Open-pit mines and large construction sites move their electrical load every few months. They need a movable outdoor substation: a hand-worked load break switch and a transformer in one weatherproof housing on a skid. A crane sets it down, site electricians cable it, and it runs unattended.

The site has no oil bund and won't build one. Full load must continue if the 120 V auxiliary supply fails. One person must be able to isolate the unit and take away a key that proves it. Nobody may reach bare live metal without a key or a tool.

The skid stands on concrete strips 200 mm wide at 1430 mm centres. Three single-core supply cables enter at one end, and four load cables leave through the floor there. They are 26 to 38 mm thick, with two-hole lugs (14.3 mm holes at 44.45 mm).

The maker is a transformer and switchgear works. It will build 40 a year. No tool made only for this product may cost over $15,000, and its largest crane lifts 10 t.

| Target | Limit |
|---|---|
| Supply | 13.8 kV, 60 Hz; faults of 28 kA for 2 s, 45 kA peak |
| Output | 2000 kVA continuous, 4160Y/2400 V, neutral earthed |
| Impulse level, 13.8 kV side | 60 kV |
| Size when moved | 1800 wide, 4500 long, 2900 mm high |
| Mass | 9 t |
| Weather | 40 °C, driving rain (NEMA 3R), snow 1.44 kPa |
| Ventilation openings | 12.5 mm at most |
| Force on the switch handle | 250 N at most |
| Doors | stay open at 90° or more |
| Works cost | $150,000 |

**Design reasoning**

**What the ratings ask for**

At 2000 kVA the supply side carries 2000/(1.732 × 13.8) = 84 A and the load side 278 A. These are small currents for copper, so faults, insulation and heat will set most sizes. At 45 kA peak, parallel bars 210 mm apart push each other with about 0.2 × 45² × 0.866/0.21 = 1670 N per metre.

**Which transformer, and which way round**

A liquid-filled transformer would be smaller, but it needs the bund that the site won't build. I take a dry one. Cast-resin coils would stand damp better, but they need large moulds, and the tool limit and the cost aim both speak against those. So the coils are open, wound with aramid-covered copper strip and varnished, with a heater against damp during standstill.

The core works at 25 V a turn: 552 turns outside for 13.8 kV in delta, 96 inside for 2400 V. With 638 cm² of core, 96% of it steel, the flux density is 25/(4.44 × 60 × 0.0613) = 1.53 T.

Each coil is 630 mm across, and the legs stand 720 apart, so the row is 2070 long. Set across the housing it would break the 1800 width limit before any insulation is added. It must lie lengthwise. It gets a room 2600 long, and the switch and cables share a bay of 1060 at the end where the cables arrive. The housing becomes 1520 × 3660 × 2290, on a skid 260 high.

**Fuses or a breaker**

A circuit breaker would clear faults and reset, but it needs relays, a tripping supply and a much larger share of the $150,000. A load break switch with current-limiting fuses needs no auxiliary power. The 160 A fuses carry 84 A easily. A short circuit on the load side draws roughly 84/0.0575 = 1460 A through them, nine times their rating.

**A switch that ignores the operator's speed**

Each pole has twin copper blades, 40 × 6, that close on a 10 mm tongue. Even at the pin holes they keep 2 × 29.9 × 6 = 359 mm². They swing 60°. The open gap from these blades to the nearest prong of the jaw is 310 sin 60° − 28 cos 60° − 20 = 234 mm. The round hub of the interrupting blade comes closer, to about 220 mm, still more than the 175 mm posts that hold the terminals off earth.

A slow hand would draw a long arc, so the hand charges a spring. The spring lever passes dead centre 45° from the closed end, and then the spring throws the blades. Its force falls from 2330 to 1520 N over 25 mm on closing, which gives 48 J. On opening it gives about 80 J. Two hydraulic shock absorbers take up the end of the swing. The lever turns 120° and the shaft only 60°, so the lever is already moving when it strikes the closed switch open.

The spring resists with at most 89 N m. At a 600 mm handle that is about 150 N, and I allow 200 N with friction.

The main blades part without breaking the current. A light interrupting blade on each pair stays caught in a narrow acrylic chute until a stop drags it free. Its own spring then snaps it out, and gas from the acrylic quenches the arc. Vacuum bottles would do this better, but at a higher price.

**Keeping hands out**

The handle's spindle carries a sector whose hole meets the key lock's bolt only with the switch open, so the key proves isolation. A cam on the same spindle holds the switch door shut until then, and a pawl stops anyone closing the switch while that door is open. The incoming jaws stay live, so a clear guard and a level laminate barrier shut them off from the fuses. The two cable doors have screwed clear guards behind them. A second key lock, on the frame beside the switch door, throws its bolt across a tongue that is welded on the door; its key belongs with the site's breaker on the load cables.

**Heat without fans**

Fans would stop with the 120 V supply, so the draught must do the work. Losses are about 21 kW. Six low vents and six high ones, 1570 mm apart in height, each have 198 slots of 68 × 12, or 0.97 m² for each set of six. I estimate a 37 K rise in the air, which means 21,000/(1005 × 37) = 0.56 kg/s. Folded baffles behind the slots catch rain that comes up to 60° from the vertical and drain it outward. Four of the low vents have mats against coarse dust; the other vents have only insect screens.

**Steelwork and copper for forty a year**

At this volume the housing is laser-cut and folded sheet: 4 mm posts, 3 mm roof and inner walls, 2 mm panels and doors. A fully welded box would save bolts but block access to the taps and windings, so the panels unbolt. Vent panels and louvred doors go to the punch press, because their slots repeat. The skid is sawn channel and box section. The lifting lugs are centred on the core, where most of the mass is.

Bars are flat copper, bent the easy way. The inner coils' leads are 50 × 6. Between its holes an earth bus of that section would have 300 mm², and 28 kA for 2 s gives 28,000 × 1.414/300 = 132 A√s/mm²; bolted copper stands about 140. At a lug hole only 214 mm² would remain, which gives 185, so by this sum these short necks would fail. The earth bus is therefore 50 × 10: (50 − 14.3) × 10 = 357 mm² brings them down to 111, for more copper, longer bolts, wider slots in the sheet and a section of its own. They still have to prove themselves in the fault test. The incoming bars are fixed by pairs of bolts, so a fault's side force can't turn them. The plates that hold the power cables' glands are aluminium, because steel closed round a single-core cable heats up.

The switch terminals join a pad and a tongue at right angles, so they are investment cast in brass, then ground on the back and on both sides of the tongue. Barriers, cleats and drive links are routed from glass-polyester laminate, which needs no mould.

I buy fuses, arresters, key locks, hinges, latches, glands, shock absorbers, heaters and the temperature monitor.

**Order of building**

1. Weld skid, floors, frame and inner walls; paint; fit the inner walls' insulators and the room heater.
2. Stack the core, lower the coils on, fit the top yoke, clamp and connect.
3. Crane the transformer in from above; fit the other 120 V parts.
4. Build the switch on the bench, lower it in and couple the handle.
5. Fit earth bus, bars, fuses and barriers. Lay the power leads into split cleats with both lugs already crimped, then shut the cleats.
6. Screw on the switch door's key lock and hang the doors; fit vents, outer end panels and roof, and the middle panels last.

**Check against the brief**

- Supply faults: missed by calculation at the jaws, and to be tested. The earth bus is adequate even at its holes, with 111 A√s/mm² against about 140. But the incoming bars, 50 × 8, see 28,000 × 1.414/286 = 138 at their lug holes, which leaves no margin, and the jaws' brass pads 28,000 × 1.414/(66 × 8) = 75, where brass, a quarter as conductive as copper, stands about 70. Both must be thicker before release; the forces on bars and contacts need the same test.
- Output: the voltage is met, 96 × 25 = 2400 V to an earthed neutral. 2000 kVA in 40 °C air isn't shown until the temperature rise is tested. Clogged mats will raise it, so that test must set how often they are changed.
- Impulse, 60 kV: to be tested. I estimate at least 110 mm from bare 13.8 kV metal to earth.
- Size when moved: met, 1616 × 4030 × about 2600 with the handle raised. Lowered, the handle stands some 450 mm out from the wall.
- Mass: my first budget was 7.0 t, and adding up the pieces gives about 8.1 t. Both are under 9 t, but it is to be weighed.
- Lifting: not shown. The switch bay draws the centre of mass past the middle of the lugs, so the sling lengths and the lugs' loads have to be worked out before release.
- Snow: met by calculation. If one roof rib took the whole 2700 N on the widest section, it would see about 90 MPa without help from the sheet; even soft sheet steel yields at 140 or more.
- Rain: to be tested.
- Openings: met, 12 mm slots and 10 mm drains.
- Handle: 200 N estimated, to be tested.
- Doors: met, stays hold them at 105°.
- No bund: met, the transformer holds no oil.
- Loss of 120 V: met, provided that the site wires the trip so that a dead temperature monitor doesn't open its breaker. The heaters and the monitor stop.
- Key and guarding: met against the incoming supply, by the interlocks and screwed guards. Nothing here blocks a feed back through the load cables; the site has to lock that out. Whoever changes a fuse can't depend on that alone, so the switch door has a second key lock, whose key comes free from the breaker on the load cables only when that is locked open, and from the door only when this is shut and locked; the site must fit the matching lock on the breaker.
- Cables and strips: met, but for one bend. The runners bear on 130 mm at 1430 centres, the glands take 26 to 38 mm, and the pads have 14.3 mm holes at 44.45. A load cable's bend of 12 × 38 = 456 mm doesn't fit in the 260 under the floor; the site has to be asked for a pit there.
- Works cost and tool limit: not costed. Fuses, open coils, folded sheet and routed laminate serve them. The parts list, the terminals' wax dies and the post insulators' mould are still to be priced.

One weak spot remains in the wiring: some control cables bend between a tie and a gland without a further hold, and the three 13.8 kV leads run free for about 205, 490 and 760 mm between their lugs and their board. The cables need another tie there, and the leads a cleat, before the fault test.

design.py (build123d, millimetres) builds the pieces and their assembly, and ends with product, the parts list, where each made piece names the folder of its shop programs. Its other words: bodies: what moves as one, the first standing still; joins: how the copies of a body hold; joints: a tree, each at 0 in the pose drawn; stops: copies that meet at the end of a range; loops: pins that close a linkage; couples: gears, screws, belts and cables; followers: pushed along until they touch; springs: their two ends; order: each copy with the way it comes from, and how far; show: about six seconds of the product at work; bends: pressed aside as the other moves; yearly: how many are made in a year; spec: the ratings, loads, sizes and flows of such a product; tools: tool points with their payload; harnesses: wires and cables with their ends, holds and runs, cut to length. Part 1 of 7:

FILE: design.py
"""Skid-mounted outdoor unit substation: a fused 15 kV load break switch and a 2000 kVA dry-type transformer, 13.8 kV to 4160Y/2400 V."""

from collections import defaultdict
from itertools import accumulate, pairwise
from math import asin, atan2, ceil, cos, degrees, dist, radians, sin, tan

from build123d import *


# Housing. x runs across it, y from the plain end to the switch bay.
WIDTH, LENGTH, HEIGHT = 1520, 3660, 2290
ROOM = 2600  # the transformer's share of the length
SKIN, SHEET, FRAME_T = 2, 3, 4  # panels and doors; roof, floor and inner walls; posts
SKID_H = 260
HALF = WIDTH / 2
FLOOR, EAVES = SKID_H + SHEET, SKID_H + HEIGHT - SHEET
WALL_H, WALL_MID = EAVES - FLOOR, (EAVES + FLOOR) / 2
BAY_START = ROOM + SHEET
BAY_W, BAY_MID = LENGTH - BAY_START, (ROOM + LENGTH) / 2

# Skid
RUNNER_W, RUNNER_T, RUNNER_GAP = 130, 10, 1300
NOSE, TAIL = 220, 150  # the runners beyond the housing
RUNNER_L = NOSE + LENGTH + TAIL
TOW_HOLE, TOW_IN, TOW_Z = 22, 60, (115, 190)
CROSS_H, CROSS_W, CROSS_T = 160, 65, 8
BEARER_T, BEARER_BOSS_H = 10, 25
GUSSET_W, GUSSET_T = 165, 10
LIFT_Y, LIFT_T, LIFT_HOLE = (110, 300, ROOM - 300, ROOM - 110), 16, 50
DRAIN_D, DRAIN_X, DRAIN_PITCH = 10, 600, 1150  # in the floor, between the runners
EARTH_PAD = (50, 90, 20)

# Frame and panels
POST_LEG, MULLION_W, MULLION_D = 85, 180, 40
RAIL_LEG, RAIL_T, END_RAIL_H, END_RAIL_BOLT = 50, 5, 75, 42
PANEL_PITCH, MID_PANEL_H, PANEL_GAP, PANEL_FOLD = 870, 912, 2, 22
BOLT_IN, BOLT_EDGE, BOLT_END, SEAM_BOLT = 56, 14, 140, 16  # from the corner; from a panel's side, its end, its seam
SEAL_T, SEAL_GAP = 4, 3  # flat rubber, free and squeezed
SEAM_SEAL_T = 2.5  # squeezed to the gap between two side panels
OUTER_PANEL_H = (WALL_H - MID_PANEL_H - 3 * PANEL_GAP) / 2
OUTER_PANEL_OFF = (MID_PANEL_H + OUTER_PANEL_H) / 2 + PANEL_GAP
PANEL_Y = [ROOM / 2 + k * PANEL_PITCH for k in (-1, 0, 1)]
SIDE_BOLT_X, END_BOLT_X = PANEL_Y[0] - BOLT_IN, HALF - BOLT_IN
MID_BOLT_Y, OUTER_BOLT_Y = MID_PANEL_H / 2 - BOLT_END, OUTER_PANEL_H / 2 - BOLT_END
POST_BOLTS = [s * z for s in (-1, 1) for z in (MID_BOLT_Y, OUTER_PANEL_OFF - OUTER_BOLT_Y, OUTER_PANEL_OFF + OUTER_BOLT_Y)]
SEAM_BOLT_Y, SILL_BOLT_Y = MID_PANEL_H / 2 - SEAM_BOLT, WALL_H / 2 - END_RAIL_BOLT
SIDE_RAIL_L, END_RAIL_L = PANEL_PITCH - MULLION_W, WIDTH - 2 * POST_LEG
FOLD_L = SIDE_RAIL_L - 10
NAME_W, NAME_H, NAME_T, NAME_UP = 240, 32, 1, 420  # name plate, on the middle panel

# Vents
VENT_W, VENT_H, VENT_D, VENT_RIM = 510, 570, 18, 39
VENT_UP = 785  # from the middle of the wall
VENT_OFF = VENT_UP - OUTER_PANEL_OFF  # from the middle of its panel
VENT_SCREW_Y, VENT_PILOT = 270, 3.8
WEEP_W, WEEP_H, WEEP_PITCH = 20, 4, 360  # under each frame
SLOT_L, SLOT_W, SLOT_PITCH, SLOT_COUNT = 68, 12, (72, 15), (6, 33)  # 0.16 m2 behind each screen or filter
BAFFLE_W, BAFFLE_D, BAFFLE_T, BAFFLE_FOOT, BAFFLE_BLADES, BAFFLE_PITCH = 660, 90, 1.5, 18, 4, 124
RAIN_ANGLE = 60  # the blades catch rain that comes so far from the vertical
BAFFLE_RISE = BAFFLE_PITCH - BAFFLE_D / tan(radians(RAIN_ANGLE))
AIRWAY, AIRWAY_PITCH, AIRWAYS = (150, 88), 160, 4  # between two blades: 0.21 m2 a vent

# Roof
OVERHANG, SKIRT, BAY_SKIRT = 16, 55, 115
ROOF_W = WIDTH + 2 * OVERHANG
ROOF_Y = (-OVERHANG, 690, ROOM - 690, ROOM, LENGTH + OVERHANG)
CAP_W, CAP_H = 150, 42
ROOF_MIDS = [sum(edges) / 2 for edges in pairwise(ROOF_Y)]
SEAM_RETURN, CAP_SCREWS, ROOF_BOLT_PITCH, ROOF_BOLT_IN = 40, (1000, 54), 300, 28
SEALING_HEADS = {6: (16, 2), 8: (19, 2)}  # a sealing screw's flange or washer: across and thick
ROOF_STUD, WELD_COLLAR, FLANGE_NUT = (10, 20), (11.5, 3), (22, 1.6)  # each roof section is earthed to its rail by a weld stud and a serrated nut
ROOF_RIB_L, ROOF_RIB_W, ROOF_RIB_D = 1400, 60, 40  # under the two wide sections

# Doors: width, height, y and z of the middle
UPPER_DOOR, LOWER_DOOR = (880, 874, BAY_MID, 1992), (880, 1104, BAY_MID, 937)
SWITCH_DOOR = (730, 2044, 3025, 1407)
DOOR_D, DOOR_PROUD, DOOR_LAP = 15, 17, 25
DOOR_SEAL_W, DOOR_SEAL_T = 16, 8  # the shut door squeezes it by 3 against the rim
RIM_IN, RIM_H, RIM_T, RIM_BEND = 21, 10, 6, 12  # its middle from the door's edge
DRIP_H, DRIP_Z = 50, 1522
LOUVRE_L, LOUVRE_W, LOUVRE_H, LOUVRE_PITCH, LOUVRE_COUNT = 120, 22, 8, (340, 35), (2, 6)
UPPER_LOUVRES, LOWER_LOUVRES = (215,), (-340, 340)
HINGE_L, HINGE_D, HINGE_OUT, HINGE_UP, HINGE_END, HINGE_LEAF = 90, 18, 10, 12, 88, 4
HINGE_SCREWS = [(-19, -30), (-19, 30)]
DOOR_SWING = 174  # until it lies against the next vent frame
LATCH_IN, LATCH_D, LATCH_HOLE, LATCH_REACH, LATCH_SQUARE = 55, 22, 22.5, 45, 8
LATCH_CAM_W, LATCH_CAM_T, RAMP_H, RAMP_ANGLE = 32, 6, 3.5, 15
SCREEN_W, SCREEN_H, SCREEN_T, MESH, MESH_PITCH, MESH_COUNT = 500, 240, 1, (36, 2), (40, 6), (3, 33)
DOOR_LEAD_L, DOOR_LEAD_IN, DOOR_LEAD_DOWN = 330, 60, (110, 190, 310)  # earth lead; the door's stud, the frame's stud and the loop below the door's top
STUD_FLANGE, RING_T = 3, 1  # an earth stud's bare flange, and the ring terminal on it
EDGE_TUBE_W, EDGE_TUBE_D, EDGE_TUBE_IN, EDGE_TUBE_END = 50, 30, 103, 35  # along each door's latch edge: its middle from that edge, its ends from the others
STIFFENER_W, STIFFENER_D, STIFFENER_FOOT, STIFFENER_IN = 60, 25, 20, 42  # from so far inside the hinge edge to the tube
WIDE_STIFFENER_W = 340  # makes a closed box with a cable door, which has only one latch, and keeps it from twisting off its seal
GUARD_T, GUARD_PLAY, GUARD_HOLE, GUARD_BOLT_IN = 8, 5, 10, 120  # the clear guards behind the doors
SWITCH_GUARD_H = 830  # from the top of the switch door down to the fuses
SWITCH_GUARD = (SWITCH_DOOR[0], SWITCH_GUARD_H, SWITCH_DOOR[2], SWITCH_DOOR[3] + (SWITCH_DOOR[1] - SWITCH_GUARD_H) / 2)
GUARD_FRAME_D, GUARD_FRAME_IN, GUARD_BOLT_END = 50, 15, 18  # the pan that a guard lies in, from the door's top and bottom; its screws from the guard's
GUARD_LAP, TUBE_NOTCH = (15, 32), (90, 14)  # the guard's seat at its sides and its ends; the way of the switch door's tube
GUARD_X = HALF - GUARD_FRAME_D
HOLDER_D, HOLDER_L, HOLDER_BEND, HOLDER_LEGS, HOLDER_HOLE, HOLDER_THREAD = 8, 350, 12, (55, 25), 10, 14  # the stay of an open door
HOLDER_AT, HOLDER_LIFT, HOLDER_SWING = 105, 41, 154  # it holds the door at this angle, lifted and swung so far
HOLDER_IN, HOLDER_UP, HOLDER_OFF, HOLDER_REST = 220, 65, 22, 8.2  # its pivot from the door's edge, the guard frame's sill and the sheet
HOLDER_BRACKET, HOOK_IN, HOOK_OFF = (HOLDER_L + 40, 30, 34), 180, 32  # the hole for its hook, from the door's edge and the guard frame's back
WINDOW_W, WINDOW_H, WINDOW_UP, WINDOW_LAP, PANE_T, PANE_HOLE, RETAINER_T = 406, 203, 470, 30, 6, 8, 6
WINDOW_SCREWS = [(i * (WINDOW_W + WINDOW_LAP) / 2, j * (WINDOW_H + WINDOW_LAP) / 2) for i in (-1, 0, 1) for j in (-1, 0, 1) if i or j]
DOOR_LOCK = (SWITCH_DOOR[2] + SWITCH_DOOR[0] / 2 + 34, 840)  # the switch door's own key lock, y and z on the front frame; below the lowered handle
DOOR_LOCK_SCREWS = [(x, y) for x in (-42, 18) for y in (-28, 52)]
DOOR_TONGUE_X, DOOR_TONGUE_W, DOOR_TONGUE_T = (-2, 72), 24, 6  # its ends from the lock's origin
DOOR_BOLT, DOOR_BOLT_D, DOOR_BOLT_L, DOOR_BOLT_THROW = (-47, 0, 30), 12, 40, 22  # its back end, withdrawn; thrown, it lies across the tongue

# Transformer core: 638 cm2 gross, 25 V a turn, 1.53 T
CORE_Y, STRIP_T = ROOM / 2, 0.3
PACKETS = [(280, 108), (250, 165), (210, 213), (160, 252), (100, 282)]  # width of strip, stack over that step
LEG_PITCH, YOKE_PITCH = 720, 1530
LEGS = (-LEG_PITCH, 0, LEG_PITCH)
MOUNT, MOUNT_T, MOUNT_X = 150, 20, 400
FOOT_L, FOOT_W, FOOT_H, FOOT_T, FOOT_Y = 1000, 160, 100, 8, 480
CLAMP_L, CLAMP_H, CLAMP_W, CLAMP_T = 1900, 300, 80, 12
PACKER_L, PACKER_T, TIE_W, TIE_T, TIE_BOLT = 600, 16, 50, 15, 75
TIE_L, LINER_T = YOKE_PITCH + 2 * TIE_BOLT + 70, 0.8
STAY_Y, STAY_Z, STAY_L = 920, 80, 360  # 5 kN each
YOKE_BOLT_Y, YOKE_BOLT_L, YOKE_HOLE = 240, 380, 21  # insulated bolts through the yoke, between the legs: 40 kN each
YOKE_SLEEVE, YOKE_SLEEVE_L, YOKE_WASHER, YOKE_WASHER_T = (20, 17), 328, (45, 20.2), 6  # the sleeve ends 4 short of the far clamp
CLAMP_X = PACKETS[-1][1] / 2 + PACKER_T
FLANGE_X = CLAMP_X + 45  # bolt line of the clamps' flanges
FOOT_BOLTS, SLEEVE, SLEEVE_D = (-MOUNT_X, -FLANGE_X, FLANGE_X, MOUNT_X), (30, 18), 30.2  # the sleeve outside and inside; its hole
CORE_PAD_T = (CLAMP_H - PACKETS[0][0]) / 2
CORE_HALF = (YOKE_PITCH + CLAMP_H) / 2
CORE_Z = FLOOR + MOUNT_T + FOOT_H + CORE_HALF
HOIST_Y, HOIST_W, HOIST_T = 600, 110, 20
STRAP_Y, STRAP_T, STRAP_TUCK = -200, 1, 60

# Coils, as radii: 96 turns of 120 mm2 inside 552 + 28 turns of 22 mm2, impedance 5.75%
COIL_H, FORMER_END = 1000, 80  # the former stands so far beyond the turns at each end
BARRIER_H, STICK_L = 1080, 880  # the barrier stands beyond both windings and the sticks: 220 of creepage from one winding to the other
BLOCK_SLOT = (40, 60)  # clears the barrier's end
LV_TURNS, HV_TURNS, TAP_TURNS = 96, 552, 28
FORMER_R, LV_R, BARRIER_R, HV_R = (160, 165), (165, 205), (225, 230), (250, 305)
DUCT_R, DUCT_W = sum(LV_R) / 2, 10
DISCS, DISC_H, DISC_PITCH = 21, 32, 42
COMBS, COMB_T, COMB_RELIEF = 8, 12, 9
COMB_ANGLES = [(k + 0.5) * 360 / COMBS for k in range(COMBS)]
BLOCK_ANGLES = [a + s * 40 for a in (0, 180) for s in (-1, 1)]  # two blocks balance the four combs of one pressure segment
BLOCK_W, BLOCK_H, JACK_R, JACK_SEAT, JACK_SEAT_D, SEGMENT_T, SEGMENT_PLAY = 50, 110, 250, 10, 17, 30, 2
JACK_L = 70  # leaves 23 to take up a short or settled coil
COIL_Z = -YOKE_PITCH / 2 + CLAMP_H / 2 + BLOCK_H + COIL_H / 2  # from the middle of the core
COIL_FACE, COIL_FACE_W = 315, 90  # the column of crossovers and tap leads
TAP_D, TAP_H, TAP_SEAT, TAP_ACROSS, TAP_RISE, TAP_LINK_T = 20, 25, 5, 48, 20, 4
TAPS = [((k % 2 - 0.5) * TAP_ACROSS, (k - 2.5) * TAP_RISE) for k in range(6)]
POST_Z = 415

# Bars, insulators and leads
NEMA_HOLE, NEMA_PITCH = 14.3, 44.45  # NEMA two-hole pad
BAR_W, BAR_T, EARTH_T, PAD_T, LINK_W = 50, 6, 10, 8, 30  # EARTH_T leaves the earth bus 357 mm2 at a lug's hole
INSULATOR_H, INSULATOR_D, SHED_D, SHEDS, SHED_PITCH = 175, 84, 106, 5, 28
INSERT_D, INSERT_H, INSERT_BOLTS, INSERT_TAP = 66, 34, 46, 26
TERMINAL_X, LUG_UP = 420, 70
LINK_T, LINK_END, LINK_GAP, JOGGLE_AT, JOGGLE_ANGLE = 8, 18, 152, 50, 60  # the long delta link bridges the short ones with 6 inches of air
LEAD_BEND, BUS_BEND, LOAD_BEND, EARTH_BEND, BAR_EDGE = 9, 20, 12, 12, 2  # inside radii; radius of the bars' edges
BALL_D, BALL_OUT, BALL_SHANK, BALL_DROP = 25, 42, 28, 200  # IEC 61230 ball stud, below the load bar's insulator
BRACKET_D, BRACKET_H, RIB_PITCH = TERMINAL_X - INSULATOR_H - CLAMP_X - CLAMP_T, 90, 110
RIB_H, RIB_D, SNIPE = CLAMP_H - 2 * CLAMP_T - 1, 50, (45, 16)  # the sensors' leads pass the ribs' sniped corners
RIB_TIE = (80, RIB_D - 5)  # a sensor's lead is tied to a rib: from its middle, and from the clamp
LEAD_Z, LEAD_ROOT = 560, 440  # a low-voltage lead's level run and its brazed end, from the middle of the core
CLEAT_Y, CLEAT_T, CLEAT_UP, CABLE_X = (-360, 360, 920), 20, 125, (350, 460, 570)
CLEAT_FOOT, CLEAT_TIP = 480, 40  # its length on the clamps, and its height at the ends
CLEAT_CAP, CLEAT_END, CLEAT_GRIP = 40, 40, 0.5  # a cap's height; its end beyond the last lead; it squeezes a lead by so much
CAP_BOLTS, CAP_BOLT_L = [sum(pair) / 2 for pair in pairwise(CABLE_X)], 70  # between the leads
LEAD_OFF, BRACE_BOLTS, HV_BRACES, LV_BRACES = 170, 200, (1250, 1750), (1750,)  # the rising leads from the partition; heights of their braces
HV_CABLE, LV_CABLE, EARTH_CABLE, CABLE_BEND = 20, 26, 11.6, 130
HANGER_AT, HANGER_BOLT_L = (CAP_BOLTS[1], 3020), 120  # the two long 4160 V leads hang from the shelf here
NEUTRAL_BRACKET_Z, NEUTRAL_BRACKET_L, NEUTRAL_TIES = 850, 460, (195, 65, -65, -195)  # the ties are counted from its middle
NEUTRAL_BRACKET_BAR, NEUTRAL_BRACKET_BEND, NEUTRAL_BRACKET_FOOT = (25, 5), 10, 50
SMALL_LUG, LARGE_LUG = (24, 4, 13, 14, 55), (32, 6, 13, 23, 70)  # palm, its thickness, hole, barrel, reach
BOARD_H, BOARD_T, BOARD_RIM, BOARD_END = 220, 10, 30, 100

# Switch, in its own frame: x out from the switch frame, y up from the blade hinge, z along the shaft
SWITCH_X, SWITCH_Y, SWITCH_Z = 60, 3020, 1650
POLE_PITCH = 210
POLES = (-POLE_PITCH, 0, POLE_PITCH)
BASE_T, BASE_HALF, CHEEK, BASE_Y, CHANNEL_H = 5, 350, 90, (-80, 500), 140
UPRIGHT, UPRIGHT_W, UPRIGHT_OFF, BASE_BOLTS = 50, 30, 285, (-50, 470)
PAD_W, PAD_FACE = 72, INSULATOR_H + PAD_T
BLADE_X, BLADE_W, BLADE_T, TONGUE_T, JAW_Y = 230, 40, 6, 10, 340
BLADE_OUT, TONGUE_X = TONGUE_T / 2 + BLADE_T, BLADE_X - INSULATOR_H
JAW_PAD_Y, PIVOT_HOLE, TONGUE_ROOT, CAST_STOCK = 435, 10.1, 20, 0.42
SHAFT, SHAFT_D, CRANK_R, LINK_Y, PIN_D, DRIVE_LINK_T = (45, 130), 30, 120, 120, 10, 8
FORK_W, FORK_FLOOR, SHAFT_PIN, SPINDLE_PIN = DRIVE_LINK_T + 1, CRANK_R - 33, 8, 6
CRANK_PIN, BLADE_PIN = (SHAFT[0], SHAFT[1] + CRANK_R), (BLADE_X, LINK_Y)
SHAFT_SWING, HANDLE_SWING = 60, 120
LOST_MOTION = HANDLE_SWING - SHAFT_SWING
FLICKER_Y, FLICKER_Z, FLICKER_L, FLICKER_W, FLICKER_T, FLICKER_DISC, FLICKER_LAG = 190, 50, 135, 26, 4, 36, 45
TIP_W, TIP_L, TIP_T, TIP_BEVEL, TIP_LEAD = 10, 30, FLICKER_T + 0.4, 1.6, 5
FLICKER_OFF = FLICKER_Z - FLICKER_T / 2 - BLADE_OUT
FLICKER_PARTS = 20  # degrees of the main blade after which it drags the interrupting blade free
FLICKER_COIL = (11, 3, 20, 10)  # mean radius, wire, preload, stop pin: 0.8 to 2.5 N m throw the tip clear in 25 ms, at 9 m/s
PAWL_COIL = (10, 2, 36, 8)
TORSION_COILS, TORSION_LEG, TORSION_ARM, TORSION_TURN = 5, 26, 19, -40
PEG_D, PEG_OUT = 4, 4  # the pin that a torsion spring's moving leg presses on
HUB_FOOT = (25, 75)  # the foot of the interrupting blade's pivot
WAVE_SPRING = (16, 11, 3)  # presses that blade on its pivot's silvered shoulder with 50 N
CONTACT_SPRING_D, CONTACT_WIRE, CONTACT_COILS, CONTACT_FREE, CONTACT_SPRING_L = 16, 2, 4, 24, 18  # 77 N on each face; a fault draws the twin blades together with 670 N more
CHUTE_X, CHUTE_Y, CHUTE_T, CHUTE_SCREWS, FINGER_T = (200, 350), (270, 420), 12, (375, 395), 0.8
CHUTE_FOOT_Z, ARC_SLOT, CHUTE_POCKET, CHUTE_NOSE, CHUTE_MOUTH = 24, FLICKER_T / 2 + FINGER_T, 6.5, 110, 7
FINGER_END, FINGER_ROOT, FINGER_W, FINGER_TAB, FINGER_SWING = FLICKER_Y + FLICKER_L, CHUTE_SCREWS[0] - 10, 16, 12, 4.5
CATCH_AT, CATCH_D, CATCH_H = (BLADE_X + TIP_W / 2 + 5, FINGER_END + 8), 10, 1.8  # the bevelled tips behind which the interrupting blade latches
CHUTE_SPRING_D, CHUTE_SPRING_WIRE, CHUTE_SPRING_COILS, CHUTE_SPRING_FREE = 6, 0.6, 4, 11  # 2 N/mm
CHUTE_SEAT_D, CHUTE_SEAT, CATCH_SHANK = 6.5, 10.5, 4.5
CHUTE_SPRING_L = CHUTE_SEAT - ARC_SLOT
CHUTE_BUFFER = (19, 40, 6)
RIVET_D, RIVET_HOLE, RIVET_HEAD, RIVET_POCKET = 4, 4.2, (7, 2.4), 8  # the contacts are riveted to their bracket; the screws beside the rivets hold only the chute
BLADE_SPACER, JAW_WIPE = (16, 10.2), 0.6  # outside and inside; how far the main blades close when they leave the tongue
FUSE_BODY, FUSE_D, FUSE_CAP, FUSE_CAP_L, FUSE_COLLAR = 442, 80, 45, 33, (85, 26)  # IEC 60282-1 type I
CLIP_T, CLIP_W, CLIP_AXIS, CLIP_WRAP, CLIP_BEND, CLIP_SET = 1.5, 30, 50, 15, 4, 3.2  # each arm is set in by so many degrees, and presses with 70 N
UPPER_CLIP_Y = -95
LOWER_CLIP_Y = UPPER_CLIP_Y - FUSE_BODY - FUSE_CAP_L
FUSE_POST_Y = LOWER_CLIP_Y - 60
BARRIERS = [(k - 1.5) * POLE_PITCH for k in range(4)]
BARRIER_T, BARRIER_W, BARRIER_Y, TAB, TAB_T = 5, 420, (-780, 540), 40, 8
BARRIER_CORNER, BARRIER_SPACER, BARRIER_ROD_L, BARRIER_NUT = 30, (20, 11), 670, (17, 12)
BARRIER_TIES = [(BARRIER_W - BARRIER_CORNER, y - end * BARRIER_CORNER) for end, y in zip((-1, 1), BARRIER_Y)]
TAB_Y = (FUSE_POST_Y + 45, 20, 400)
JAW_BARRIER_X, JAW_BARRIER_W, JAW_BARRIER_LAP, HALVING = (200, 792), 670, 80, BARRIER_T + 1  # it is halved into the phase barriers
JAW_BARRIER_TOP, JAW_BARRIER_SCREW = SWITCH_GUARD[3] - SWITCH_GUARD_H / 2 + GUARD_FRAME_IN, 14  # under the guard's frame; its screws from that frame's back
WING_L, WING_FOLD = 480, 30

# Spring mechanism and handle, in the switch's frame
PLAY, FIT, TIGHT, GRIP = 0.5, 0.06, 0.02, 0.03  # endwise; off a running shaft; off the hole that grips a dowel pin; on a ground press seat
BUSH_D, BUSH_L, BUSH_FLANGE = 38, 20, 3
DISC_T, LEVER_T, ROD_T, HANDLE_T, BIG_PIN = 12, 16, 17, 12, 16
DISC_Z, DISC_WELD = BASE_HALF + BUSH_FLANGE + PLAY, 4
LEVER_Z = DISC_Z + DISC_T + PLAY
ROD_Z = LEVER_Z + LEVER_T + PLAY
SPRING_Z = ROD_Z + LEVER_T / 2
SPRING_R, ROD_R, TRUNNION_UP, JOURNAL_D, TRUNNION_FLAT = 70, 80, 330, 20, 11.5
DEAD_CENTRE, STRIKER_D = 45, 20  # degrees of the lever from the closed end; the head of the spring pin
SPRING_ANGLE = 90 + DEAD_CENTRE
SPRING_PIN = (SHAFT[0] + SPRING_R * cos(radians(SPRING_ANGLE)), SHAFT[1] + SPRING_R * sin(radians(SPRING_ANGLE)))
TRUNNION = (SHAFT[0], SHAFT[1] + TRUNNION_UP)
SPRING_D, SPRING_WIRE, SPRING_COILS, SPRING_FREE = 48, 8, 20, 278  # 33 N/mm: 1520 N closed, 2330 N at dead centre, 400 N open; 48 J to close, 81 J to open
GUIDE_D, GUIDE_L, GUIDE_SEAT, SEAT_T, GUIDE_EYE, MANDREL_D, MANDREL_L, CAGE_HOLE = 16, 345, 36, 6, 30, 30, 195, 6
SPRING_L = dist(SPRING_PIN, TRUNNION) - GUIDE_SEAT - SEAT_T - TRUNNION_FLAT
BUFFER_R, BUFFER_NOSE, BUFFER_ARM_W, BUFFER_ARM_T, BUFFER_HUB_D, BUFFER_PIN = 75, 18, 26, 20, 60, 10
BUFFER_SPREAD, BUFFER_TURN = 90 - SHAFT_SWING / 2, 90 + SHAFT_SWING / 2  # each nose from the arm's cross pin; that pin with the switch closed
BUFFER_BLOCK, BUFFER_DOWN = (190, 25, 35), 62  # its middle below the shaft
ABSORBER_D, ABSORBER_PITCH, ABSORBER_L, ABSORBER_STROKE, ABSORBER_SPARE = 20, 1.5, 80, 15, 1  # the travel stop leaves it so much of its stroke
PLUNGER_D, BUTTON, ABSORBER_NUT = 6, (17, 10), (24, 6)
POCKET_W, POCKET_D, POCKET_TOP, POCKET_Z = 90, 80, 670, 410
HANDLE_L, HANDLE_W, HANDLE_HUB, SPINDLE_D, HANDLE_BACK, GRIP_OUT = 600, 30, 24, 25, 26, 70  # 200 N at the grip, with 83 mm for the fingers behind it
HANDLE_ROUND, HANDLE_NECKS = 3, (60, 490)
HANDLE_PLAY, DOG_R, DOG_ANGLE, DOG_PIN, DOG_W = (-30, 45), 32, 80, 12, 28  # the handle turns so far up and down on its spindle
MAGNET_D, MAGNET_H, MAGNET_AT = 16, HANDLE_BACK - HANDLE_W / 2, (-HANDLE_BACK, 400, 12.5)  # holds the raised handle
PIVOT = (SWITCH_X + HALF - POCKET_D + HANDLE_BACK, -450)
POCKET_LOW = ((POCKET_D - HANDLE_BACK) * -cos(radians(HANDLE_SWING)) + HANDLE_W / 2) / sin(radians(HANDLE_SWING))  # the open handle lies on the sill
ROD_SLOPE = degrees(atan2(PIVOT[1] - SHAFT[1], PIVOT[0] - SHAFT[0]))
ROD_ANGLE = ROD_SLOPE - 90 + HANDLE_SWING / 2
ROD_L, ROD_D, ROD_WALL, ROD_THREAD, TOMMY_HOLE = 705, 22, 4, 45, 8  # a turnbuckle: one turn is 4 mm, and it sets 20 each way
EYE_D, EYE_L, THIN_NUT = 32, 140, 8  # eye bolt DIN 444 M16
BEARING_SEAT, BEARING_D, BOSS_L = 30, 40, POCKET_Z - FRAME_T - ROD_Z
CAM_Z, CAM_R, CAM_FLAT, KEEPER_UP, KEEPER_H = 314, 48, 25, 30, 10
PADLOCK_R, PADLOCK_HOLE, PADLOCK_Z, FLAG_W = 40, 11, 42, 24
PADLOCK_ANGLES = (HANDLE_SWING / 2, -HANDLE_SWING / 2)  # closed, open
LOCK_UP, LOCK_ACROSS, LOCK_D, LOCK_BODY = 80, 48, 30, 32
LOCK_BOLT, LOCK_THROW, LOCK_BORE, LOCK_PROUD = 16, 19, 55, 38  # its bolt lies level with the spindle; withdrawn, so much is inside the body and so much outside
LOCK_SCREWS = [(0, 26), (0, -55)]
LOCK_X, LOCK_Y, LOCK_PAD_T = (-30, 30), (-LOCK_UP - LOCK_BODY / 2, 36), 10
LOCK_BACK = HANDLE_BACK + FRAME_T + LOCK_PAD_T  # the lock's body behind the handle's axis
SECTOR_R, SECTOR_W, SECTOR_TURN = LOCK_BACK + LOCK_BODY / 2, 30, HANDLE_SWING / 2 - 90  # the turn is that of its cross pin
SECTOR_HOLE = 19  # leaves the lock's bolt 1.5 each way
BOLT_GUIDE_X, BOLT_GUIDE_W, BOLT_GUIDE_T = (-72, 36), 72, 15
CAM_HUB_D, CAM_HUB_L, HOOK = 45, 16, (42, 58)  # the keeper's hook behind the handle's axis
PAWL_AT, PAWL_Z, PAWL_T, PAWL_SWING, TOOTH_W = (-44, 85), 346, 12, 12, 10
OVERTRAVEL = 10  # the shut door pushes the pawl's tooth so far clear of the cam
PAWL_FOOT_D, PAWL_BRACKET_T, PAWL_BRACKET_Y = 30, 12, (-40, 60)
PAWL_OFF, TOOTH_X = PAWL_Z - CAM_Z - (HANDLE_T + PAWL_T) / 2, CAM_R + OVERTRAVEL + PAWL_AT[0]
PLATE_W, PLATE_H, PLATE_T, PLATE_UP = 32, 92, 0.5, 70  # rating plate, above the lock

# Inside of the switch bay
MID_WALL_X = SWITCH_X + BASE_T + UPRIGHT
MID_WALL_TOP = SWITCH_Z + BASE_Y[1]
REAR_PAD_X = MID_WALL_X + SHEET + INSULATOR_H
OUTGOING_Z, PAD_DROP = 940, 70  # leaves 500 straight above the glands for 5 kV terminations
SHELF_Z, SHELF_FRONT, SHELF_FOLD = 1320, 690, 40  # the shelf is sunk below the upper door, to give the supply cables their bend
BACKING_L, BACKING_W, BACKING_T, BUS_POST_OFF = 2 * UPRIGHT_OFF + UPRIGHT_W, 120, 12, 70
BUS_POST_X, BUS_POST_Z = MID_WALL_X + SHEET + BUS_POST_OFF, MID_WALL_TOP + BACKING_T
BUS_Z, INCOMING_X, INCOMING_DROP = BUS_POST_Z + INSULATOR_H + PAD_T / 2, 400, 50  # leaves 830 above the glands for a bend of 12 x 38, the cleat and a 15 kV termination
INCOMING_BOLTS = [(end * INSERT_BOLTS / 2, pole) for pole in POLES for end in (-1, 1)]  # in pairs, so that a fault's side force can't turn a bar
ENTRY_GLANDS, FLOOR_GLANDS = [k * 90 for k in (-1, 0, 1)], [(k - 1.5) * 160 for k in range(4)]  # one for each single-core cable
ENTRY_X, ENTRY_Z, EXIT_X, EXIT_Y = INCOMING_X + 20, SHELF_Z + 80, 320, 3180
OUTGOING_Y = [EXIT_Y + y for y in FLOOR_GLANDS]
SCREEN_BOLTS = (-470, 250, 410)
ARRESTER_X, ARRESTER_H, LOAD_LUG_X = -170, 300, -230
LOAD_LUG_TURNS = (45, 30, 30)  # the lugs on the load bars point so far toward the partition
BOSS_D, BOSS_H = 30, 30
EARTH_RAIL_W, EARTH_RAIL_H, EARTH_RAIL_END = 60, BOSS_H, 30
ARRESTER_TOP = FLOOR + EARTH_RAIL_H + EARTH_T + ARRESTER_H
HV_PASS = ([-x for x in CABLE_X], ARRESTER_TOP + 16)  # x of each lead and their height in the partition
LV_PASS = ([240, *CABLE_X], OUTGOING_Z + 300)
GLAND_D, GLAND_BORE, GLAND_FLATS, GLAND_T, GLAND_WINDOW, GLAND_RIM = 50, 38, 57, 4, 80, 30
SUPPLY_CLEAT_Z, SUPPLY_CLEAT, CLEAT_SEAT = ENTRY_Z + 485, (470, 35, 30), 12.5  # each half; shut, they grip 25, and they open for 38
CLEAT_CABLES = [k * 170 for k in (-1, 0, 1)]  # closer than the poles, so that the cable nearest the glands has its whole bend
CLEAT_BOLTS, CLEAT_BAR, CLEAT_BEND = [side * (x + 45) for side in (-1, 1) for x in CLEAT_CABLES[1:]], (40, 8), 16
EARTH_Y = -850  # the transformer's earth lead, from the middle of the core
SHIELD_BAR, SHIELD_BOLTS = (570, LENGTH - 300), [(0, -130), (0, 130)]  # earths the cables' screens
EARTH_LINK_Y, EARTH_LINK_Z = SHIELD_BAR[1] + SHIELD_BOLTS[1][1], FLOOR + BOSS_H + EARTH_T  # the earth bus passes the mid wall here
NEUTRAL_PASS = (440, 306)  # x and z of the neutral's earth lead in the partition
EARTH_RISER_Y, EARTH_SLOT, EARTH_TAIL_Z = LENGTH - 90, (BAR_W + 4, EARTH_T + 4), SKID_H - CROSS_H - 15
SPLICE, BAR_END = (42, 42 + NEMA_PITCH), 20  # the riser's bolts above a shield bar's bosses; a bar beyond its last hole

# Heater, winding thermometer and their wiring
CONTROL_Y, CONTROL_Z = 2870, 560
SENSOR_LEAD, MULTICORE, HEATER_CABLE, SUPPLY_CABLE = 4.4, 7.2, 7.1, 10.6
SENSOR_BEND, MULTICORE_BEND, HEATER_BEND, SUPPLY_BEND = 28, 55, 32, 100
CORE_SLACK, PLUG_SLACK = 20, 2  # in the multicore: for the core to move on its pads, and for the plug to be drawn
EARTH_SLACK = 40  # a cable's earth core lets go last
TIE_RAIL, LOW_TIE_RAIL = (550, 50), (1550, 15)  # length and height
DROP_RAIL, DROP_RAIL_FIRST = (450, 1600), 75  # its level and its upright leg; their first slots from the corner
TIE_SLOT, TIE_PITCH, TIE_BAR, TIE_IN = (16, 5), 50, 10, 7  # a tie goes through a slot and round the bar beyond it; the cable lies so far from the rail's edge
DIN_W, DIN_H, DIN_TROUGH, DIN_T, DIN_L, DIN_PITCH = 35, 7.5, 27, 1, 250, 25  # IEC 60715 TH 35-7.5
DIN_SCREWS = [(end * (DIN_L - DIN_PITCH) / 2, 0) for end in (-1, 1)]
MODULE_H, MODULE_D, NOSE_H, NOSE_D = 90, 44, 45, 60  # DIN 43880
MONITOR_W, BREAKER_W, TERMINAL_W, TERMINAL_STEP, END_STOP_W = 105, 36, 6.2, 22, 9
BREAKER_POLES, BREAKER_MOUTH, BACK_MOUTH, FRONT_MOUTH = (-9, 9), (MODULE_H / 2, 20), (MODULE_H / 2, 12), (34, 32)  # where wires go in: from the rail's middle, and from its lips
SOCKETS = {"sensors": (-10, -1, 3.81, 10), "trip": (5, 1, 5.08, 2), "supply": (32, 1, 5.08, 3)}  # the monitor's: along the rail, below or above, pitch, ways
PLUG_SECTION = {3.81: (11, 6), 5.08: (15, 8)}  # pluggable screw terminals by pitch: thickness, and depth in the socket
ON_RAIL = {"stop": ("End stop", END_STOP_W), "monitor": ("Temperature monitor", MONITOR_W), "PE": ("Earth terminal", TERMINAL_W),
           "N": ("Terminal", TERMINAL_W), "L": ("Terminal", TERMINAL_W), "breaker": ("Control breaker", BREAKER_W),
           "trip": ("Trip terminal", TERMINAL_W), "site PE": ("Earth terminal", TERMINAL_W)}  # the last one's screw foot shuts the row
RAIL_EDGES = list(accumulate((width for _, width in ON_RAIL.values()), initial=-sum(width for _, width in ON_RAIL.values()) / 2))
RAIL_X = {name: sum(edges) / 2 for name, edges in zip(ON_RAIL, pairwise(RAIL_EDGES))}
COVER_L, COVER_H, COVER_D, COVER_BOLTS, COVER_WINDOW = 300, 290, 53, (240, 254), (270, 226)  # COVER_D: from the rail's back
CONTROL_X, STAND_W, STAND_H, STAND_D = GUARD_X - COVER_D, 270, 60, 100  # the stand's face
HEATER_TIES, TRUNK_TIE, STAND_SLOT, STAND_SLOT_OFF = [(-10, -92), (32, -92)], (-105, -108), (10, 4), 7  # on two tongues of the stand, each between two slots
TONGUE_SIDE, TONGUE_END = 15, 11  # a tongue reaches so far beside a tie, and along its cable
CONTROL_BOX_LAP = 10  # the box's side and top beyond its cover
GROMMET_D, HEATER_GROMMET = 25, (-10, -135)  # from the middle of the rail
CONDUIT_D, CONDUIT_T, CONDUIT_L = 38, 2, CONTROL_X - STAND_D - MID_WALL_X - 2 * SHEET
SMALL_GLAND, SMALL_GLAND_H, SMALL_GLAND_STUB, GLAND_SEAL = 20, 23, 10, 9  # thread; above and below its shoulder; the length that grips
SUPPLY_AT, GLAND_RISER = (65, -25), (30, 18, 180)  # the site's 120 V cable: along the rail and from the stand's face; the pipe that it rises in
RISER_AT = (CONTROL_X + SUPPLY_AT[1], CONTROL_Y + SUPPLY_AT[0])
HEATER_AT, HEATER_BOLTS, HEATER_BOX, HEATER_OFF = (HEATER_GROMMET[0], -220), (-42, 312), 56, 35
HEATER_BOX_D, HEATER_Z, ROOM_HEATER_X = 40, CONTROL_Z + HEATER_AT[1], -120  # the transformer room's heater is on the partition
SENSOR_GLAND, HEATER_PASS = (640, 510), (590, CONTROL_Z + HEATER_GROMMET[1])  # x and z in the partition
DROP_RAIL_X, HEATER_RAIL_X = 80, 235  # the corner of the one and the middle of the other, on the partition
CLAMP_RAIL, EARTH_RAILS_Y = (175, 117), (2295, 2895)  # the middle of the rail on the upper clamp's web, and of those on the floors
SENSOR_ANGLES, SENSOR_HEAD, SENSOR_UNDER = (28, 28, -28), 15, 30  # a sensor's lead passes so far under the clamp
BOX_Y, BOX_W, BOX_H, BOX_D, BOX_WALL, BOX_LID, BOX_EAR = 400, 160, 120, 50, 4, 10, 72
BOX_SCREWS, BOX_LEVEL = (BOX_W - 14, BOX_H - 14), 28  # the level of its glands and terminals
BOX_ENTRIES, BOX_EXIT = [(-1, -20), (-1, -42), (1, -42)], (1, 40)  # side and height of the sensors' glands, and of the multicore's
STRIP_Y, STRIP_W, STRIP_PITCH, STRIP_WAYS = 10, 16, 7.5, 4  # its terminal strip has so many ways for each sensor

CLEAR = {5: 5.5, 6: 6.6, 8: 9, 10: 11, 12: 13.5, 16: 17.5, 20: 22}  # clearance holes
PITCH = {4: 0.7, 5: 0.8, 6: 1, 8: 1.25, 10: 1.5, 12: 1.75, 16: 2, 20: 2.5}
HEX = {5: (8, 3.5, 4.7), 6: (10, 4, 5.2), 8: (13, 5.3, 6.8), 10: (16, 6.4, 8.4), 12: (18, 7.5, 10.8), 16: (24, 10, 14.8), 20: (30, 12.5, 18)}  # flats, head, nut
CONICAL, SMALL_WASHER = {8: (18, 2), 10: (23, 2.5), 12: (29, 3), 16: (39, 4)}, (12, 1.6)  # spring washers DIN 6796, across and thick; plain M6
X, Y, Z = Vector(1, 0, 0), Vector(0, 1, 0), Vector(0, 0, 1)
UP, DOWN = (Align.CENTER, Align.CENTER, Align.MIN), (Align.CENTER, Align.CENTER, Align.MAX)
BOTH = (-1, 1)


# ---------------------------------------------------------------- features

def polar(radius, angle, centre=(0, 0)):
    return centre[0] + radius * cos(radians(angle)), centre[1] + radius * sin(radians(angle))


def slope(start, end):
    return degrees(atan2(end[1] - start[1], end[0] - start[0]))


def corners(width, height, centre=(0, 0)):
    return [(centre[0] + i * width / 2, centre[1] + j * height / 2) for i in BOTH for j in BOTH]


def block(xs, ys, zs, mode=Mode.ADD):
    """A box between limits."""
    with Locations((min(xs), min(ys), min(zs))):
        Box(*(abs(b - a) for a, b in (xs, ys, zs)), align=Align.MIN, mode=mode)


def rod(d, way, length, *starts, mode=Mode.ADD):
    """A cylinder from each start along way."""
    with Locations(*(Plane(start, z_dir=way).location for start in starts)):
        Cylinder(d / 2, length, align=UP, mode=mode)


def drill(d, way, depth, *starts):
    rod(d, way, depth, *starts, mode=Mode.SUBTRACT)


def pierce(d, *points):
    """Holes right through, along z."""
    with Locations(*points):
        Hole(d / 2)


def window(width, height, centre=(0, 0), reach=60):
    """A rectangular opening along z."""
    with Locations(centre):
        Box(width, height, reach, mode=Mode.SUBTRACT)


def outline(points, plane=Plane.XY):
    with BuildSketch(plane) as sketch:
        with BuildLine():
            Polyline(*points, close=True)
        make_face()
    return sketch.sketch


def stepped(*steps, start=0):
    """Turned steps (diameter, length), one above the other along z."""
    for d, length in steps:
        rod(d, Z, length, (0, 0, start))
        start += length


def ease_ends(part, size):
    """Chamfers both ends of a turned piece."""
    rims = part.edges().filter_by(GeomType.CIRCLE).sort_by(Axis.Z)
    chamfer([rims[0], rims[-1]], size)


def bent(plane, line, t, radii=None):
    """The section of bent sheet along a middle line; the inside radius is t unless given."""
    points = [Vector(*p) for p in line]
    ways = [(b - a).normalized() for a, b in pairwise(points)]
    normals = [Vector(-w.Y, w.X) * (t / 2) for w in ways]
    mitres = [normals[0], *((m + n) / (1 + a.dot(b)) for (m, n), (a, b) in zip(pairwise(normals), pairwise(ways))), normals[-1]]
    with BuildSketch(plane) as sketch:
        with BuildLine():
            Polyline(*(p + m for p, m in zip(points, mitres)), *(p - m for p, m in zip(points[::-1], mitres[::-1])), close=True)
        make_face()
        for point, mitre, (a, b), radius in zip(points[1:], mitres[1:], pairwise(ways), radii or [t] * len(ways)):
            inside = mitre if a.cross(b).Z > 0 else -mitre
            fillet(sketch.vertices().sort_by_distance(point + inside)[0], radius)
            fillet(sketch.vertices().sort_by_distance(point - inside)[0], radius + t)
    return sketch.sketch


def hat(plane, width, depth, foot, t):
    """A top-hat section that hangs under its plane's x axis."""
    half = [(width / 2 + foot, -t / 2), ((width - t) / 2, -t / 2), ((width - t) / 2, t / 2 - depth)]
    return bent(plane, half + [(-x, y) for x, y in half[::-1]], t)


def channel(plane, height, width, t):
    """A rolled channel: its back on the plane's y axis, its flanges along x."""
    half = [(0, height / 2), (width, height / 2), (width, height / 2 - t), (t, height / 2 - t)]
    return outline(half + [(x, -y) for x, y in half[::-1]], plane)


def hollow(plane, width, height, t):
    """A cold-formed box section."""
    with BuildSketch(plane) as sketch:
        RectangleRounded(width, height, 2 * t)
        RectangleRounded(width - 2 * t, height - 2 * t, t, mode=Mode.SUBTRACT)
    return sketch.sketch


def flange(way, reach, length, depth, t, closed=False):
    """Folds an edge of a sheet (z = 0 to t) down; reach and depth are outside sizes. A closed one widens to meet its neighbours."""
    plane = Plane(way * reach, x_dir=way, z_dir=way.cross(Z))
    extrude(bent(plane, [(-3 * t, t / 2), (-t / 2, t / 2), (-t / 2, t - depth)], t), length / 2, both=True)
    if closed:
        extrude(outline([(-t, -1.5 * t), (0, -1.5 * t), (0, t - depth), (-t, t - depth)], plane), length / 2 + t - 0.3, both=True)


def pan(width, height, depth, t):
    """A sheet with all four edges folded down."""
    Box(width - 4 * t, height - 4 * t, t, align=UP)
    for side in BOTH:
        flange(X * side, width / 2, height - 4 * t, depth, t, closed=True)
        flange(Y * side, height / 2, width - 4 * t, depth, t, closed=True)


def arc_slot(radius, start, sweep, pin, play=0.4):
    """A slot in which a pin travels exactly the sweep."""
    short = degrees(play / 2 / radius)
    with BuildSketch() as sketch:
        with BuildLine(mode=Mode.PRIVATE) as path:
            CenterArc((0, 0), radius, start + short, sweep - 2 * short)
        SlotArc(path.wire(), pin + play)
    return sketch.sketch


def plate(width, height, t, d=0, holes=()):
    with BuildPart() as part:
        Box(width, height, t, align=UP)
        if holes:
            pierce(d, *holes)
    return part.part


def link(centres, width, t, d):
    """A flat bar with round ends and a hole in each, along x."""
    with BuildPart() as part:
        with BuildSketch():
            SlotCenterPoint((centres / 2, 0), (centres, 0), width)
        extrude(amount=t)
        pierce(d, (0, 0), (centres, 0))
    return part.part


def bent_bar(plane, line, t, radius, width=BAR_W):
    """Busbar with rounded edges, bent the easy way along its middle line."""
    with BuildPart() as part:
        with BuildLine(plane) as path:
            FilletPolyline(*line, radius=radius + t / 2)
        with BuildSketch(Plane(path.wire() @ 0, x_dir=plane.z_dir, z_dir=path.wire() % 0)):
            RectangleRounded(width, t, BAR_EDGE)
        sweep(path=path.wire())
    return part.part


def tube(outer, inner, length):
    with BuildPart() as part:
        Cylinder(outer / 2, length, align=UP)
        Hole(inner / 2)
    return part.part


class Torsion:
    """The sizes of a torsion spring on a pivot, and the places of the stop pin and the peg that its legs press on."""

    def __init__(self, radius, wire, preload, stop_d):
        self.radius, self.wire, self.preload, self.stop_d, self.pitch = radius, wire, preload, stop_d, wire + 0.1
        self.height = TORSION_COILS * self.pitch + wire + 0.5
        self.ends = [(self.height + end * TORSION_COILS * self.pitch) / 2 for end in BOTH]
        self.stop, self.peg = (tuple(Vector(radius + (wire + d) / 2, end * TORSION_ARM).rotate(Axis.Z, TORSION_TURN))[:2] for end, d in zip(BOTH, (stop_d, PEG_D)))


FLICKER_SPRING, PAWL_SPRING = Torsion(*FLICKER_COIL), Torsion(*PAWL_COIL)


def gland_layout(glands):
    """The opening under a row of glands, the size of their plate, and its bolts."""
    opening = (max(glands) - min(glands) + GLAND_WINDOW, GLAND_WINDOW)
    return opening, [size + 2 * GLAND_RIM for size in opening], corners(*(size + GLAND_RIM for size in opening))


# ---------------------------------------------------------------- skid

def make_runner():
    with BuildPart() as part:
        extrude(channel(Plane.XZ.shift_origin((0, 0, SKID_H / 2)), SKID_H, RUNNER_W, RUNNER_T), RUNNER_L / 2, both=True)
        drill(TOW_HOLE, X, RUNNER_T, *((0, end * (RUNNER_L / 2 - TOW_IN), z) for end in BOTH for z in TOW_Z))
    return part.part


def make_cross_member():
    with BuildPart() as part:
        extrude(channel(Plane.YZ, CROSS_H, CROSS_W, CROSS_T), RUNNER_GAP / 2, both=True)
    return part.part


def make_bearer():
    with BuildPart() as part:
        extrude(hollow(Plane.YZ, CROSS_H, CROSS_H, BEARER_T), RUNNER_GAP / 2, both=True)
        drill(SLEEVE_D, -Z, BEARER_T, *((side * MOUNT_X, 0, CROSS_H / 2) for side in BOTH))
    return part.part


def make_bearer_boss():  # gives a shipping bolt its thread
    return tube(SLEEVE[0], 16, BEARER_BOSS_H)

def make_gusset():
    return plate(GUSSET_W, CROSS_H, GUSSET_T)


def make_lifting_lug():
    """Stiffens the runner and takes a shackle."""
    return plate(RUNNER_W - RUNNER_T, SKID_H - 2 * RUNNER_T, LIFT_T, LIFT_HOLE, [(0, 0)])


def make_earth_pad():  # NEMA two-hole, tapped M12
    return plate(*EARTH_PAD, 12, [(0, end * NEMA_PITCH / 2) for end in BOTH])


def make_room_floor():
    with BuildPart() as part:
        Box(WIDTH, ROOM, SHEET, align=UP)
        pierce(CLEAR[16], *corners(2 * MOUNT_X, 2 * FOOT_Y))
        pierce(DRAIN_D, *((side * DRAIN_X, k * DRAIN_PITCH) for side in BOTH for k in (-1, 0, 1)))
    return part.part


def make_bay_floor():
    opening, _, bolts = gland_layout(FLOOR_GLANDS)
    with BuildPart() as part:
        Box(WIDTH, LENGTH - ROOM, SHEET, align=UP)
        with Locations(Location((EXIT_X, EXIT_Y - BAY_MID), 90)):
            window(*opening)
            pierce(6, *bolts)
        window(*EARTH_SLOT, (SHIELD_BAR[0], EARTH_RISER_Y + EARTH_T - BAY_MID))
        pierce(SMALL_GLAND, (RISER_AT[0], RISER_AT[1] - BAY_MID))
        pierce(DRAIN_D, *((side * DRAIN_X, 0) for side in BOTH))
    return part.part


# ---------------------------------------------------------------- frame; wall pieces have x across, y up and z outward

def make_inner_corner_post():
    """One leg takes the side panels, the other is welded to the partition."""
    middle = FRAME_T / 2
    with BuildPart() as part:
        extrude(bent(Plane.XY, [(POST_LEG, middle), (middle, middle), (middle, POST_LEG)], FRAME_T), WALL_H / 2, both=True)
        drill(8, X, FRAME_T, *((0, BOLT_IN, z) for z in POST_BOLTS))
    return part.part


def make_corner_post():
    with BuildPart() as part:
        add(make_inner_corner_post())
        drill(8, Y, FRAME_T, *((BOLT_IN, 0, z) for z in POST_BOLTS))
    return part.part


def upright_channel(width, depth):
    """A full-height face with both sides folded inward."""
    side, middle = (width - FRAME_T) / 2, -FRAME_T / 2
    extrude(bent(Plane.XZ, [(-side, -depth), (-side, middle), (side, middle), (side, -depth)], FRAME_T), WALL_H / 2, both=True)


def make_mullion():
    with BuildPart() as part:
        upright_channel(MULLION_W, MULLION_D)
        pierce(8, *((side * (PANEL_PITCH / 2 - SIDE_BOLT_X), y) for side in BOTH for y in POST_BOLTS))
    return part.part


def angle_bar(height, length, leg=RAIL_LEG, t=RAIL_T):
    """Rolled angle with its heel on the x axis: one leg hangs in the wall, the other points inward."""
    extrude(outline([(0, 0), (-height, 0), (-height, -t), (-t, -t), (-t, -leg), (0, -leg)], Plane.YZ), length / 2, both=True)


def make_side_rail():
    with BuildPart() as part:
        angle_bar(RAIL_LEG, SIDE_RAIL_L)
        drill(8, -Y, RAIL_T, *((side * ROOF_BOLT_PITCH / 2, 0, -ROOF_BOLT_IN) for side in BOTH))
        drill(CLEAR[12], -Y, RAIL_T, (0, 0, -ROOF_BOLT_IN))  # for a roof's earth stud
    return part.part


def make_end_rail():
    with BuildPart() as part:
        angle_bar(END_RAIL_H, END_RAIL_L)
        pierce(8, (0, -END_RAIL_BOLT))
    return part.part


def door_frame(side, doors):
    """The switch bay's face on that side of x. One return is welded to the partition, the other takes the end panels."""
    upright_channel(BAY_W, POST_LEG)
    drill(8, X * -side, FRAME_T, *((side * BAY_W / 2, y, -BOLT_IN) for y in POST_BOLTS))
    for width, height, y, z in doors:
        along, up = y - BAY_START - BAY_W / 2, z - WALL_MID
        with BuildSketch() as opening, Locations((side * along, up)):
            RectangleRounded(width - 2 * DOOR_LAP, height - 2 * DOOR_LAP, RIM_BEND)
        extrude(opening.sketch, -FRAME_T, mode=Mode.SUBTRACT)
        pierce(6, *((side * (along - width / 2 - HINGE_OUT + dx), up + level + dy) for level in hinge_levels(height) for dx, dy in HINGE_SCREWS))


def hinge_levels(height):
    return [k * (height / 2 - HINGE_END) for k in ((-1, 0, 1) if height > 1500 else BOTH)]


def make_rear_frame():
    with BuildPart() as part:
        door_frame(1, [UPPER_DOOR, LOWER_DOOR])
    return part.part


def make_front_frame():
    pocket = (BAY_START + BAY_W / 2 - SWITCH_Y - POCKET_Z - POCKET_W / 2, SWITCH_Z + PIVOT[1] + (POCKET_TOP - POCKET_LOW) / 2 - WALL_MID)
    with BuildPart() as part:
        door_frame(-1, [SWITCH_DOOR])
        window(POCKET_W, POCKET_TOP + POCKET_LOW, pocket)
        pierce(6, *((BAY_START + BAY_W / 2 - DOOR_LOCK[0] + x, DOOR_LOCK[1] - WALL_MID + y) for x, y in DOOR_LOCK_SCREWS))
    return part.part


def make_drip_rail():
    with BuildPart() as part:
        Box(UPPER_DOOR[0], DRIP_H - 4 * SKIN, SKIN, align=UP)
        for side in BOTH:
            flange(Y * side, DRIP_H / 2, UPPER_DOOR[0], DOOR_PROUD, SKIN)
    return part.part


def board_layout(leads):
    """Width, middle and bolts of the insulating board that carries leads through the partition."""
    width = max(leads) - min(leads) + 2 * BOARD_END
    return width, sum(leads) / len(leads), corners(width - BOARD_RIM, BOARD_H - BOARD_RIM)


def make_partition():
    with BuildPart() as part:
        Box(WIDTH - 2 * FRAME_T, WALL_H, SHEET, align=DOWN)
        for leads, z in (HV_PASS, LV_PASS):
            width, x, bolts = board_layout(leads)
            window(width - BOARD_RIM, BOARD_H - 2 * BOARD_RIM, (x, z - WALL_MID))
            pierce(6, *((x + dx, z - WALL_MID + dy) for dx, dy in bolts))
        pierce(GROMMET_D, (NEUTRAL_PASS[0], NEUTRAL_PASS[1] - WALL_MID))
        pierce(SMALL_GLAND + 0.4, *((x, z - WALL_MID) for x, z in (SENSOR_GLAND, HEATER_PASS)))  # gland holes M20
        pierce(6, *((ROOM_HEATER_X - x, HEATER_Z - WALL_MID) for x in HEATER_BOLTS))
        for side, levels in zip(BOTH, (HV_BRACES, LV_BRACES)):
            pierce(CLEAR[10], *((side * CABLE_X[1] + end * BRACE_BOLTS / 2, z - WALL_MID) for end in BOTH for z in levels))
    return part.part


def end_rail_levels():
    """Each end rail's heel above the wall's middle, and 1 where its leg hangs down."""
    return [(end * (y + END_RAIL_BOLT), end) for end in BOTH for y in (SILL_BOLT_Y, SEAM_BOLT_Y)]


def make_mid_wall():  # between the switch and the cable compartments
    far = LENGTH - BAY_MID
    with BuildPart() as part:
        block((BAY_START - BAY_MID, far - RAIL_T), (-WALL_H / 2, MID_WALL_TOP - WALL_MID), (0, SHEET))
        for heel, hang in end_rail_levels():
            window(2 * RAIL_LEG + 2, RAIL_T + 2, (far, heel - hang * RAIL_T / 2))
        pierce(CLEAR[12], *((y - BAY_MID, OUTGOING_Z - WALL_MID) for y in OUTGOING_Y))
        pierce(6, *((x, MID_WALL_TOP - 20 - WALL_MID) for x in SCREEN_BOLTS))
        window(*EARTH_SLOT, (EARTH_LINK_Y - BAY_MID, EARTH_LINK_Z + EARTH_T / 2 - WALL_MID))
        with Locations((CONTROL_Y - BAY_MID, CONTROL_Z - WALL_MID)):
            pierce(6, *((HEATER_AT[0] + x, HEATER_AT[1]) for x in HEATER_BOLTS))
            pierce(GROMMET_D, HEATER_GROMMET)
    return part.part
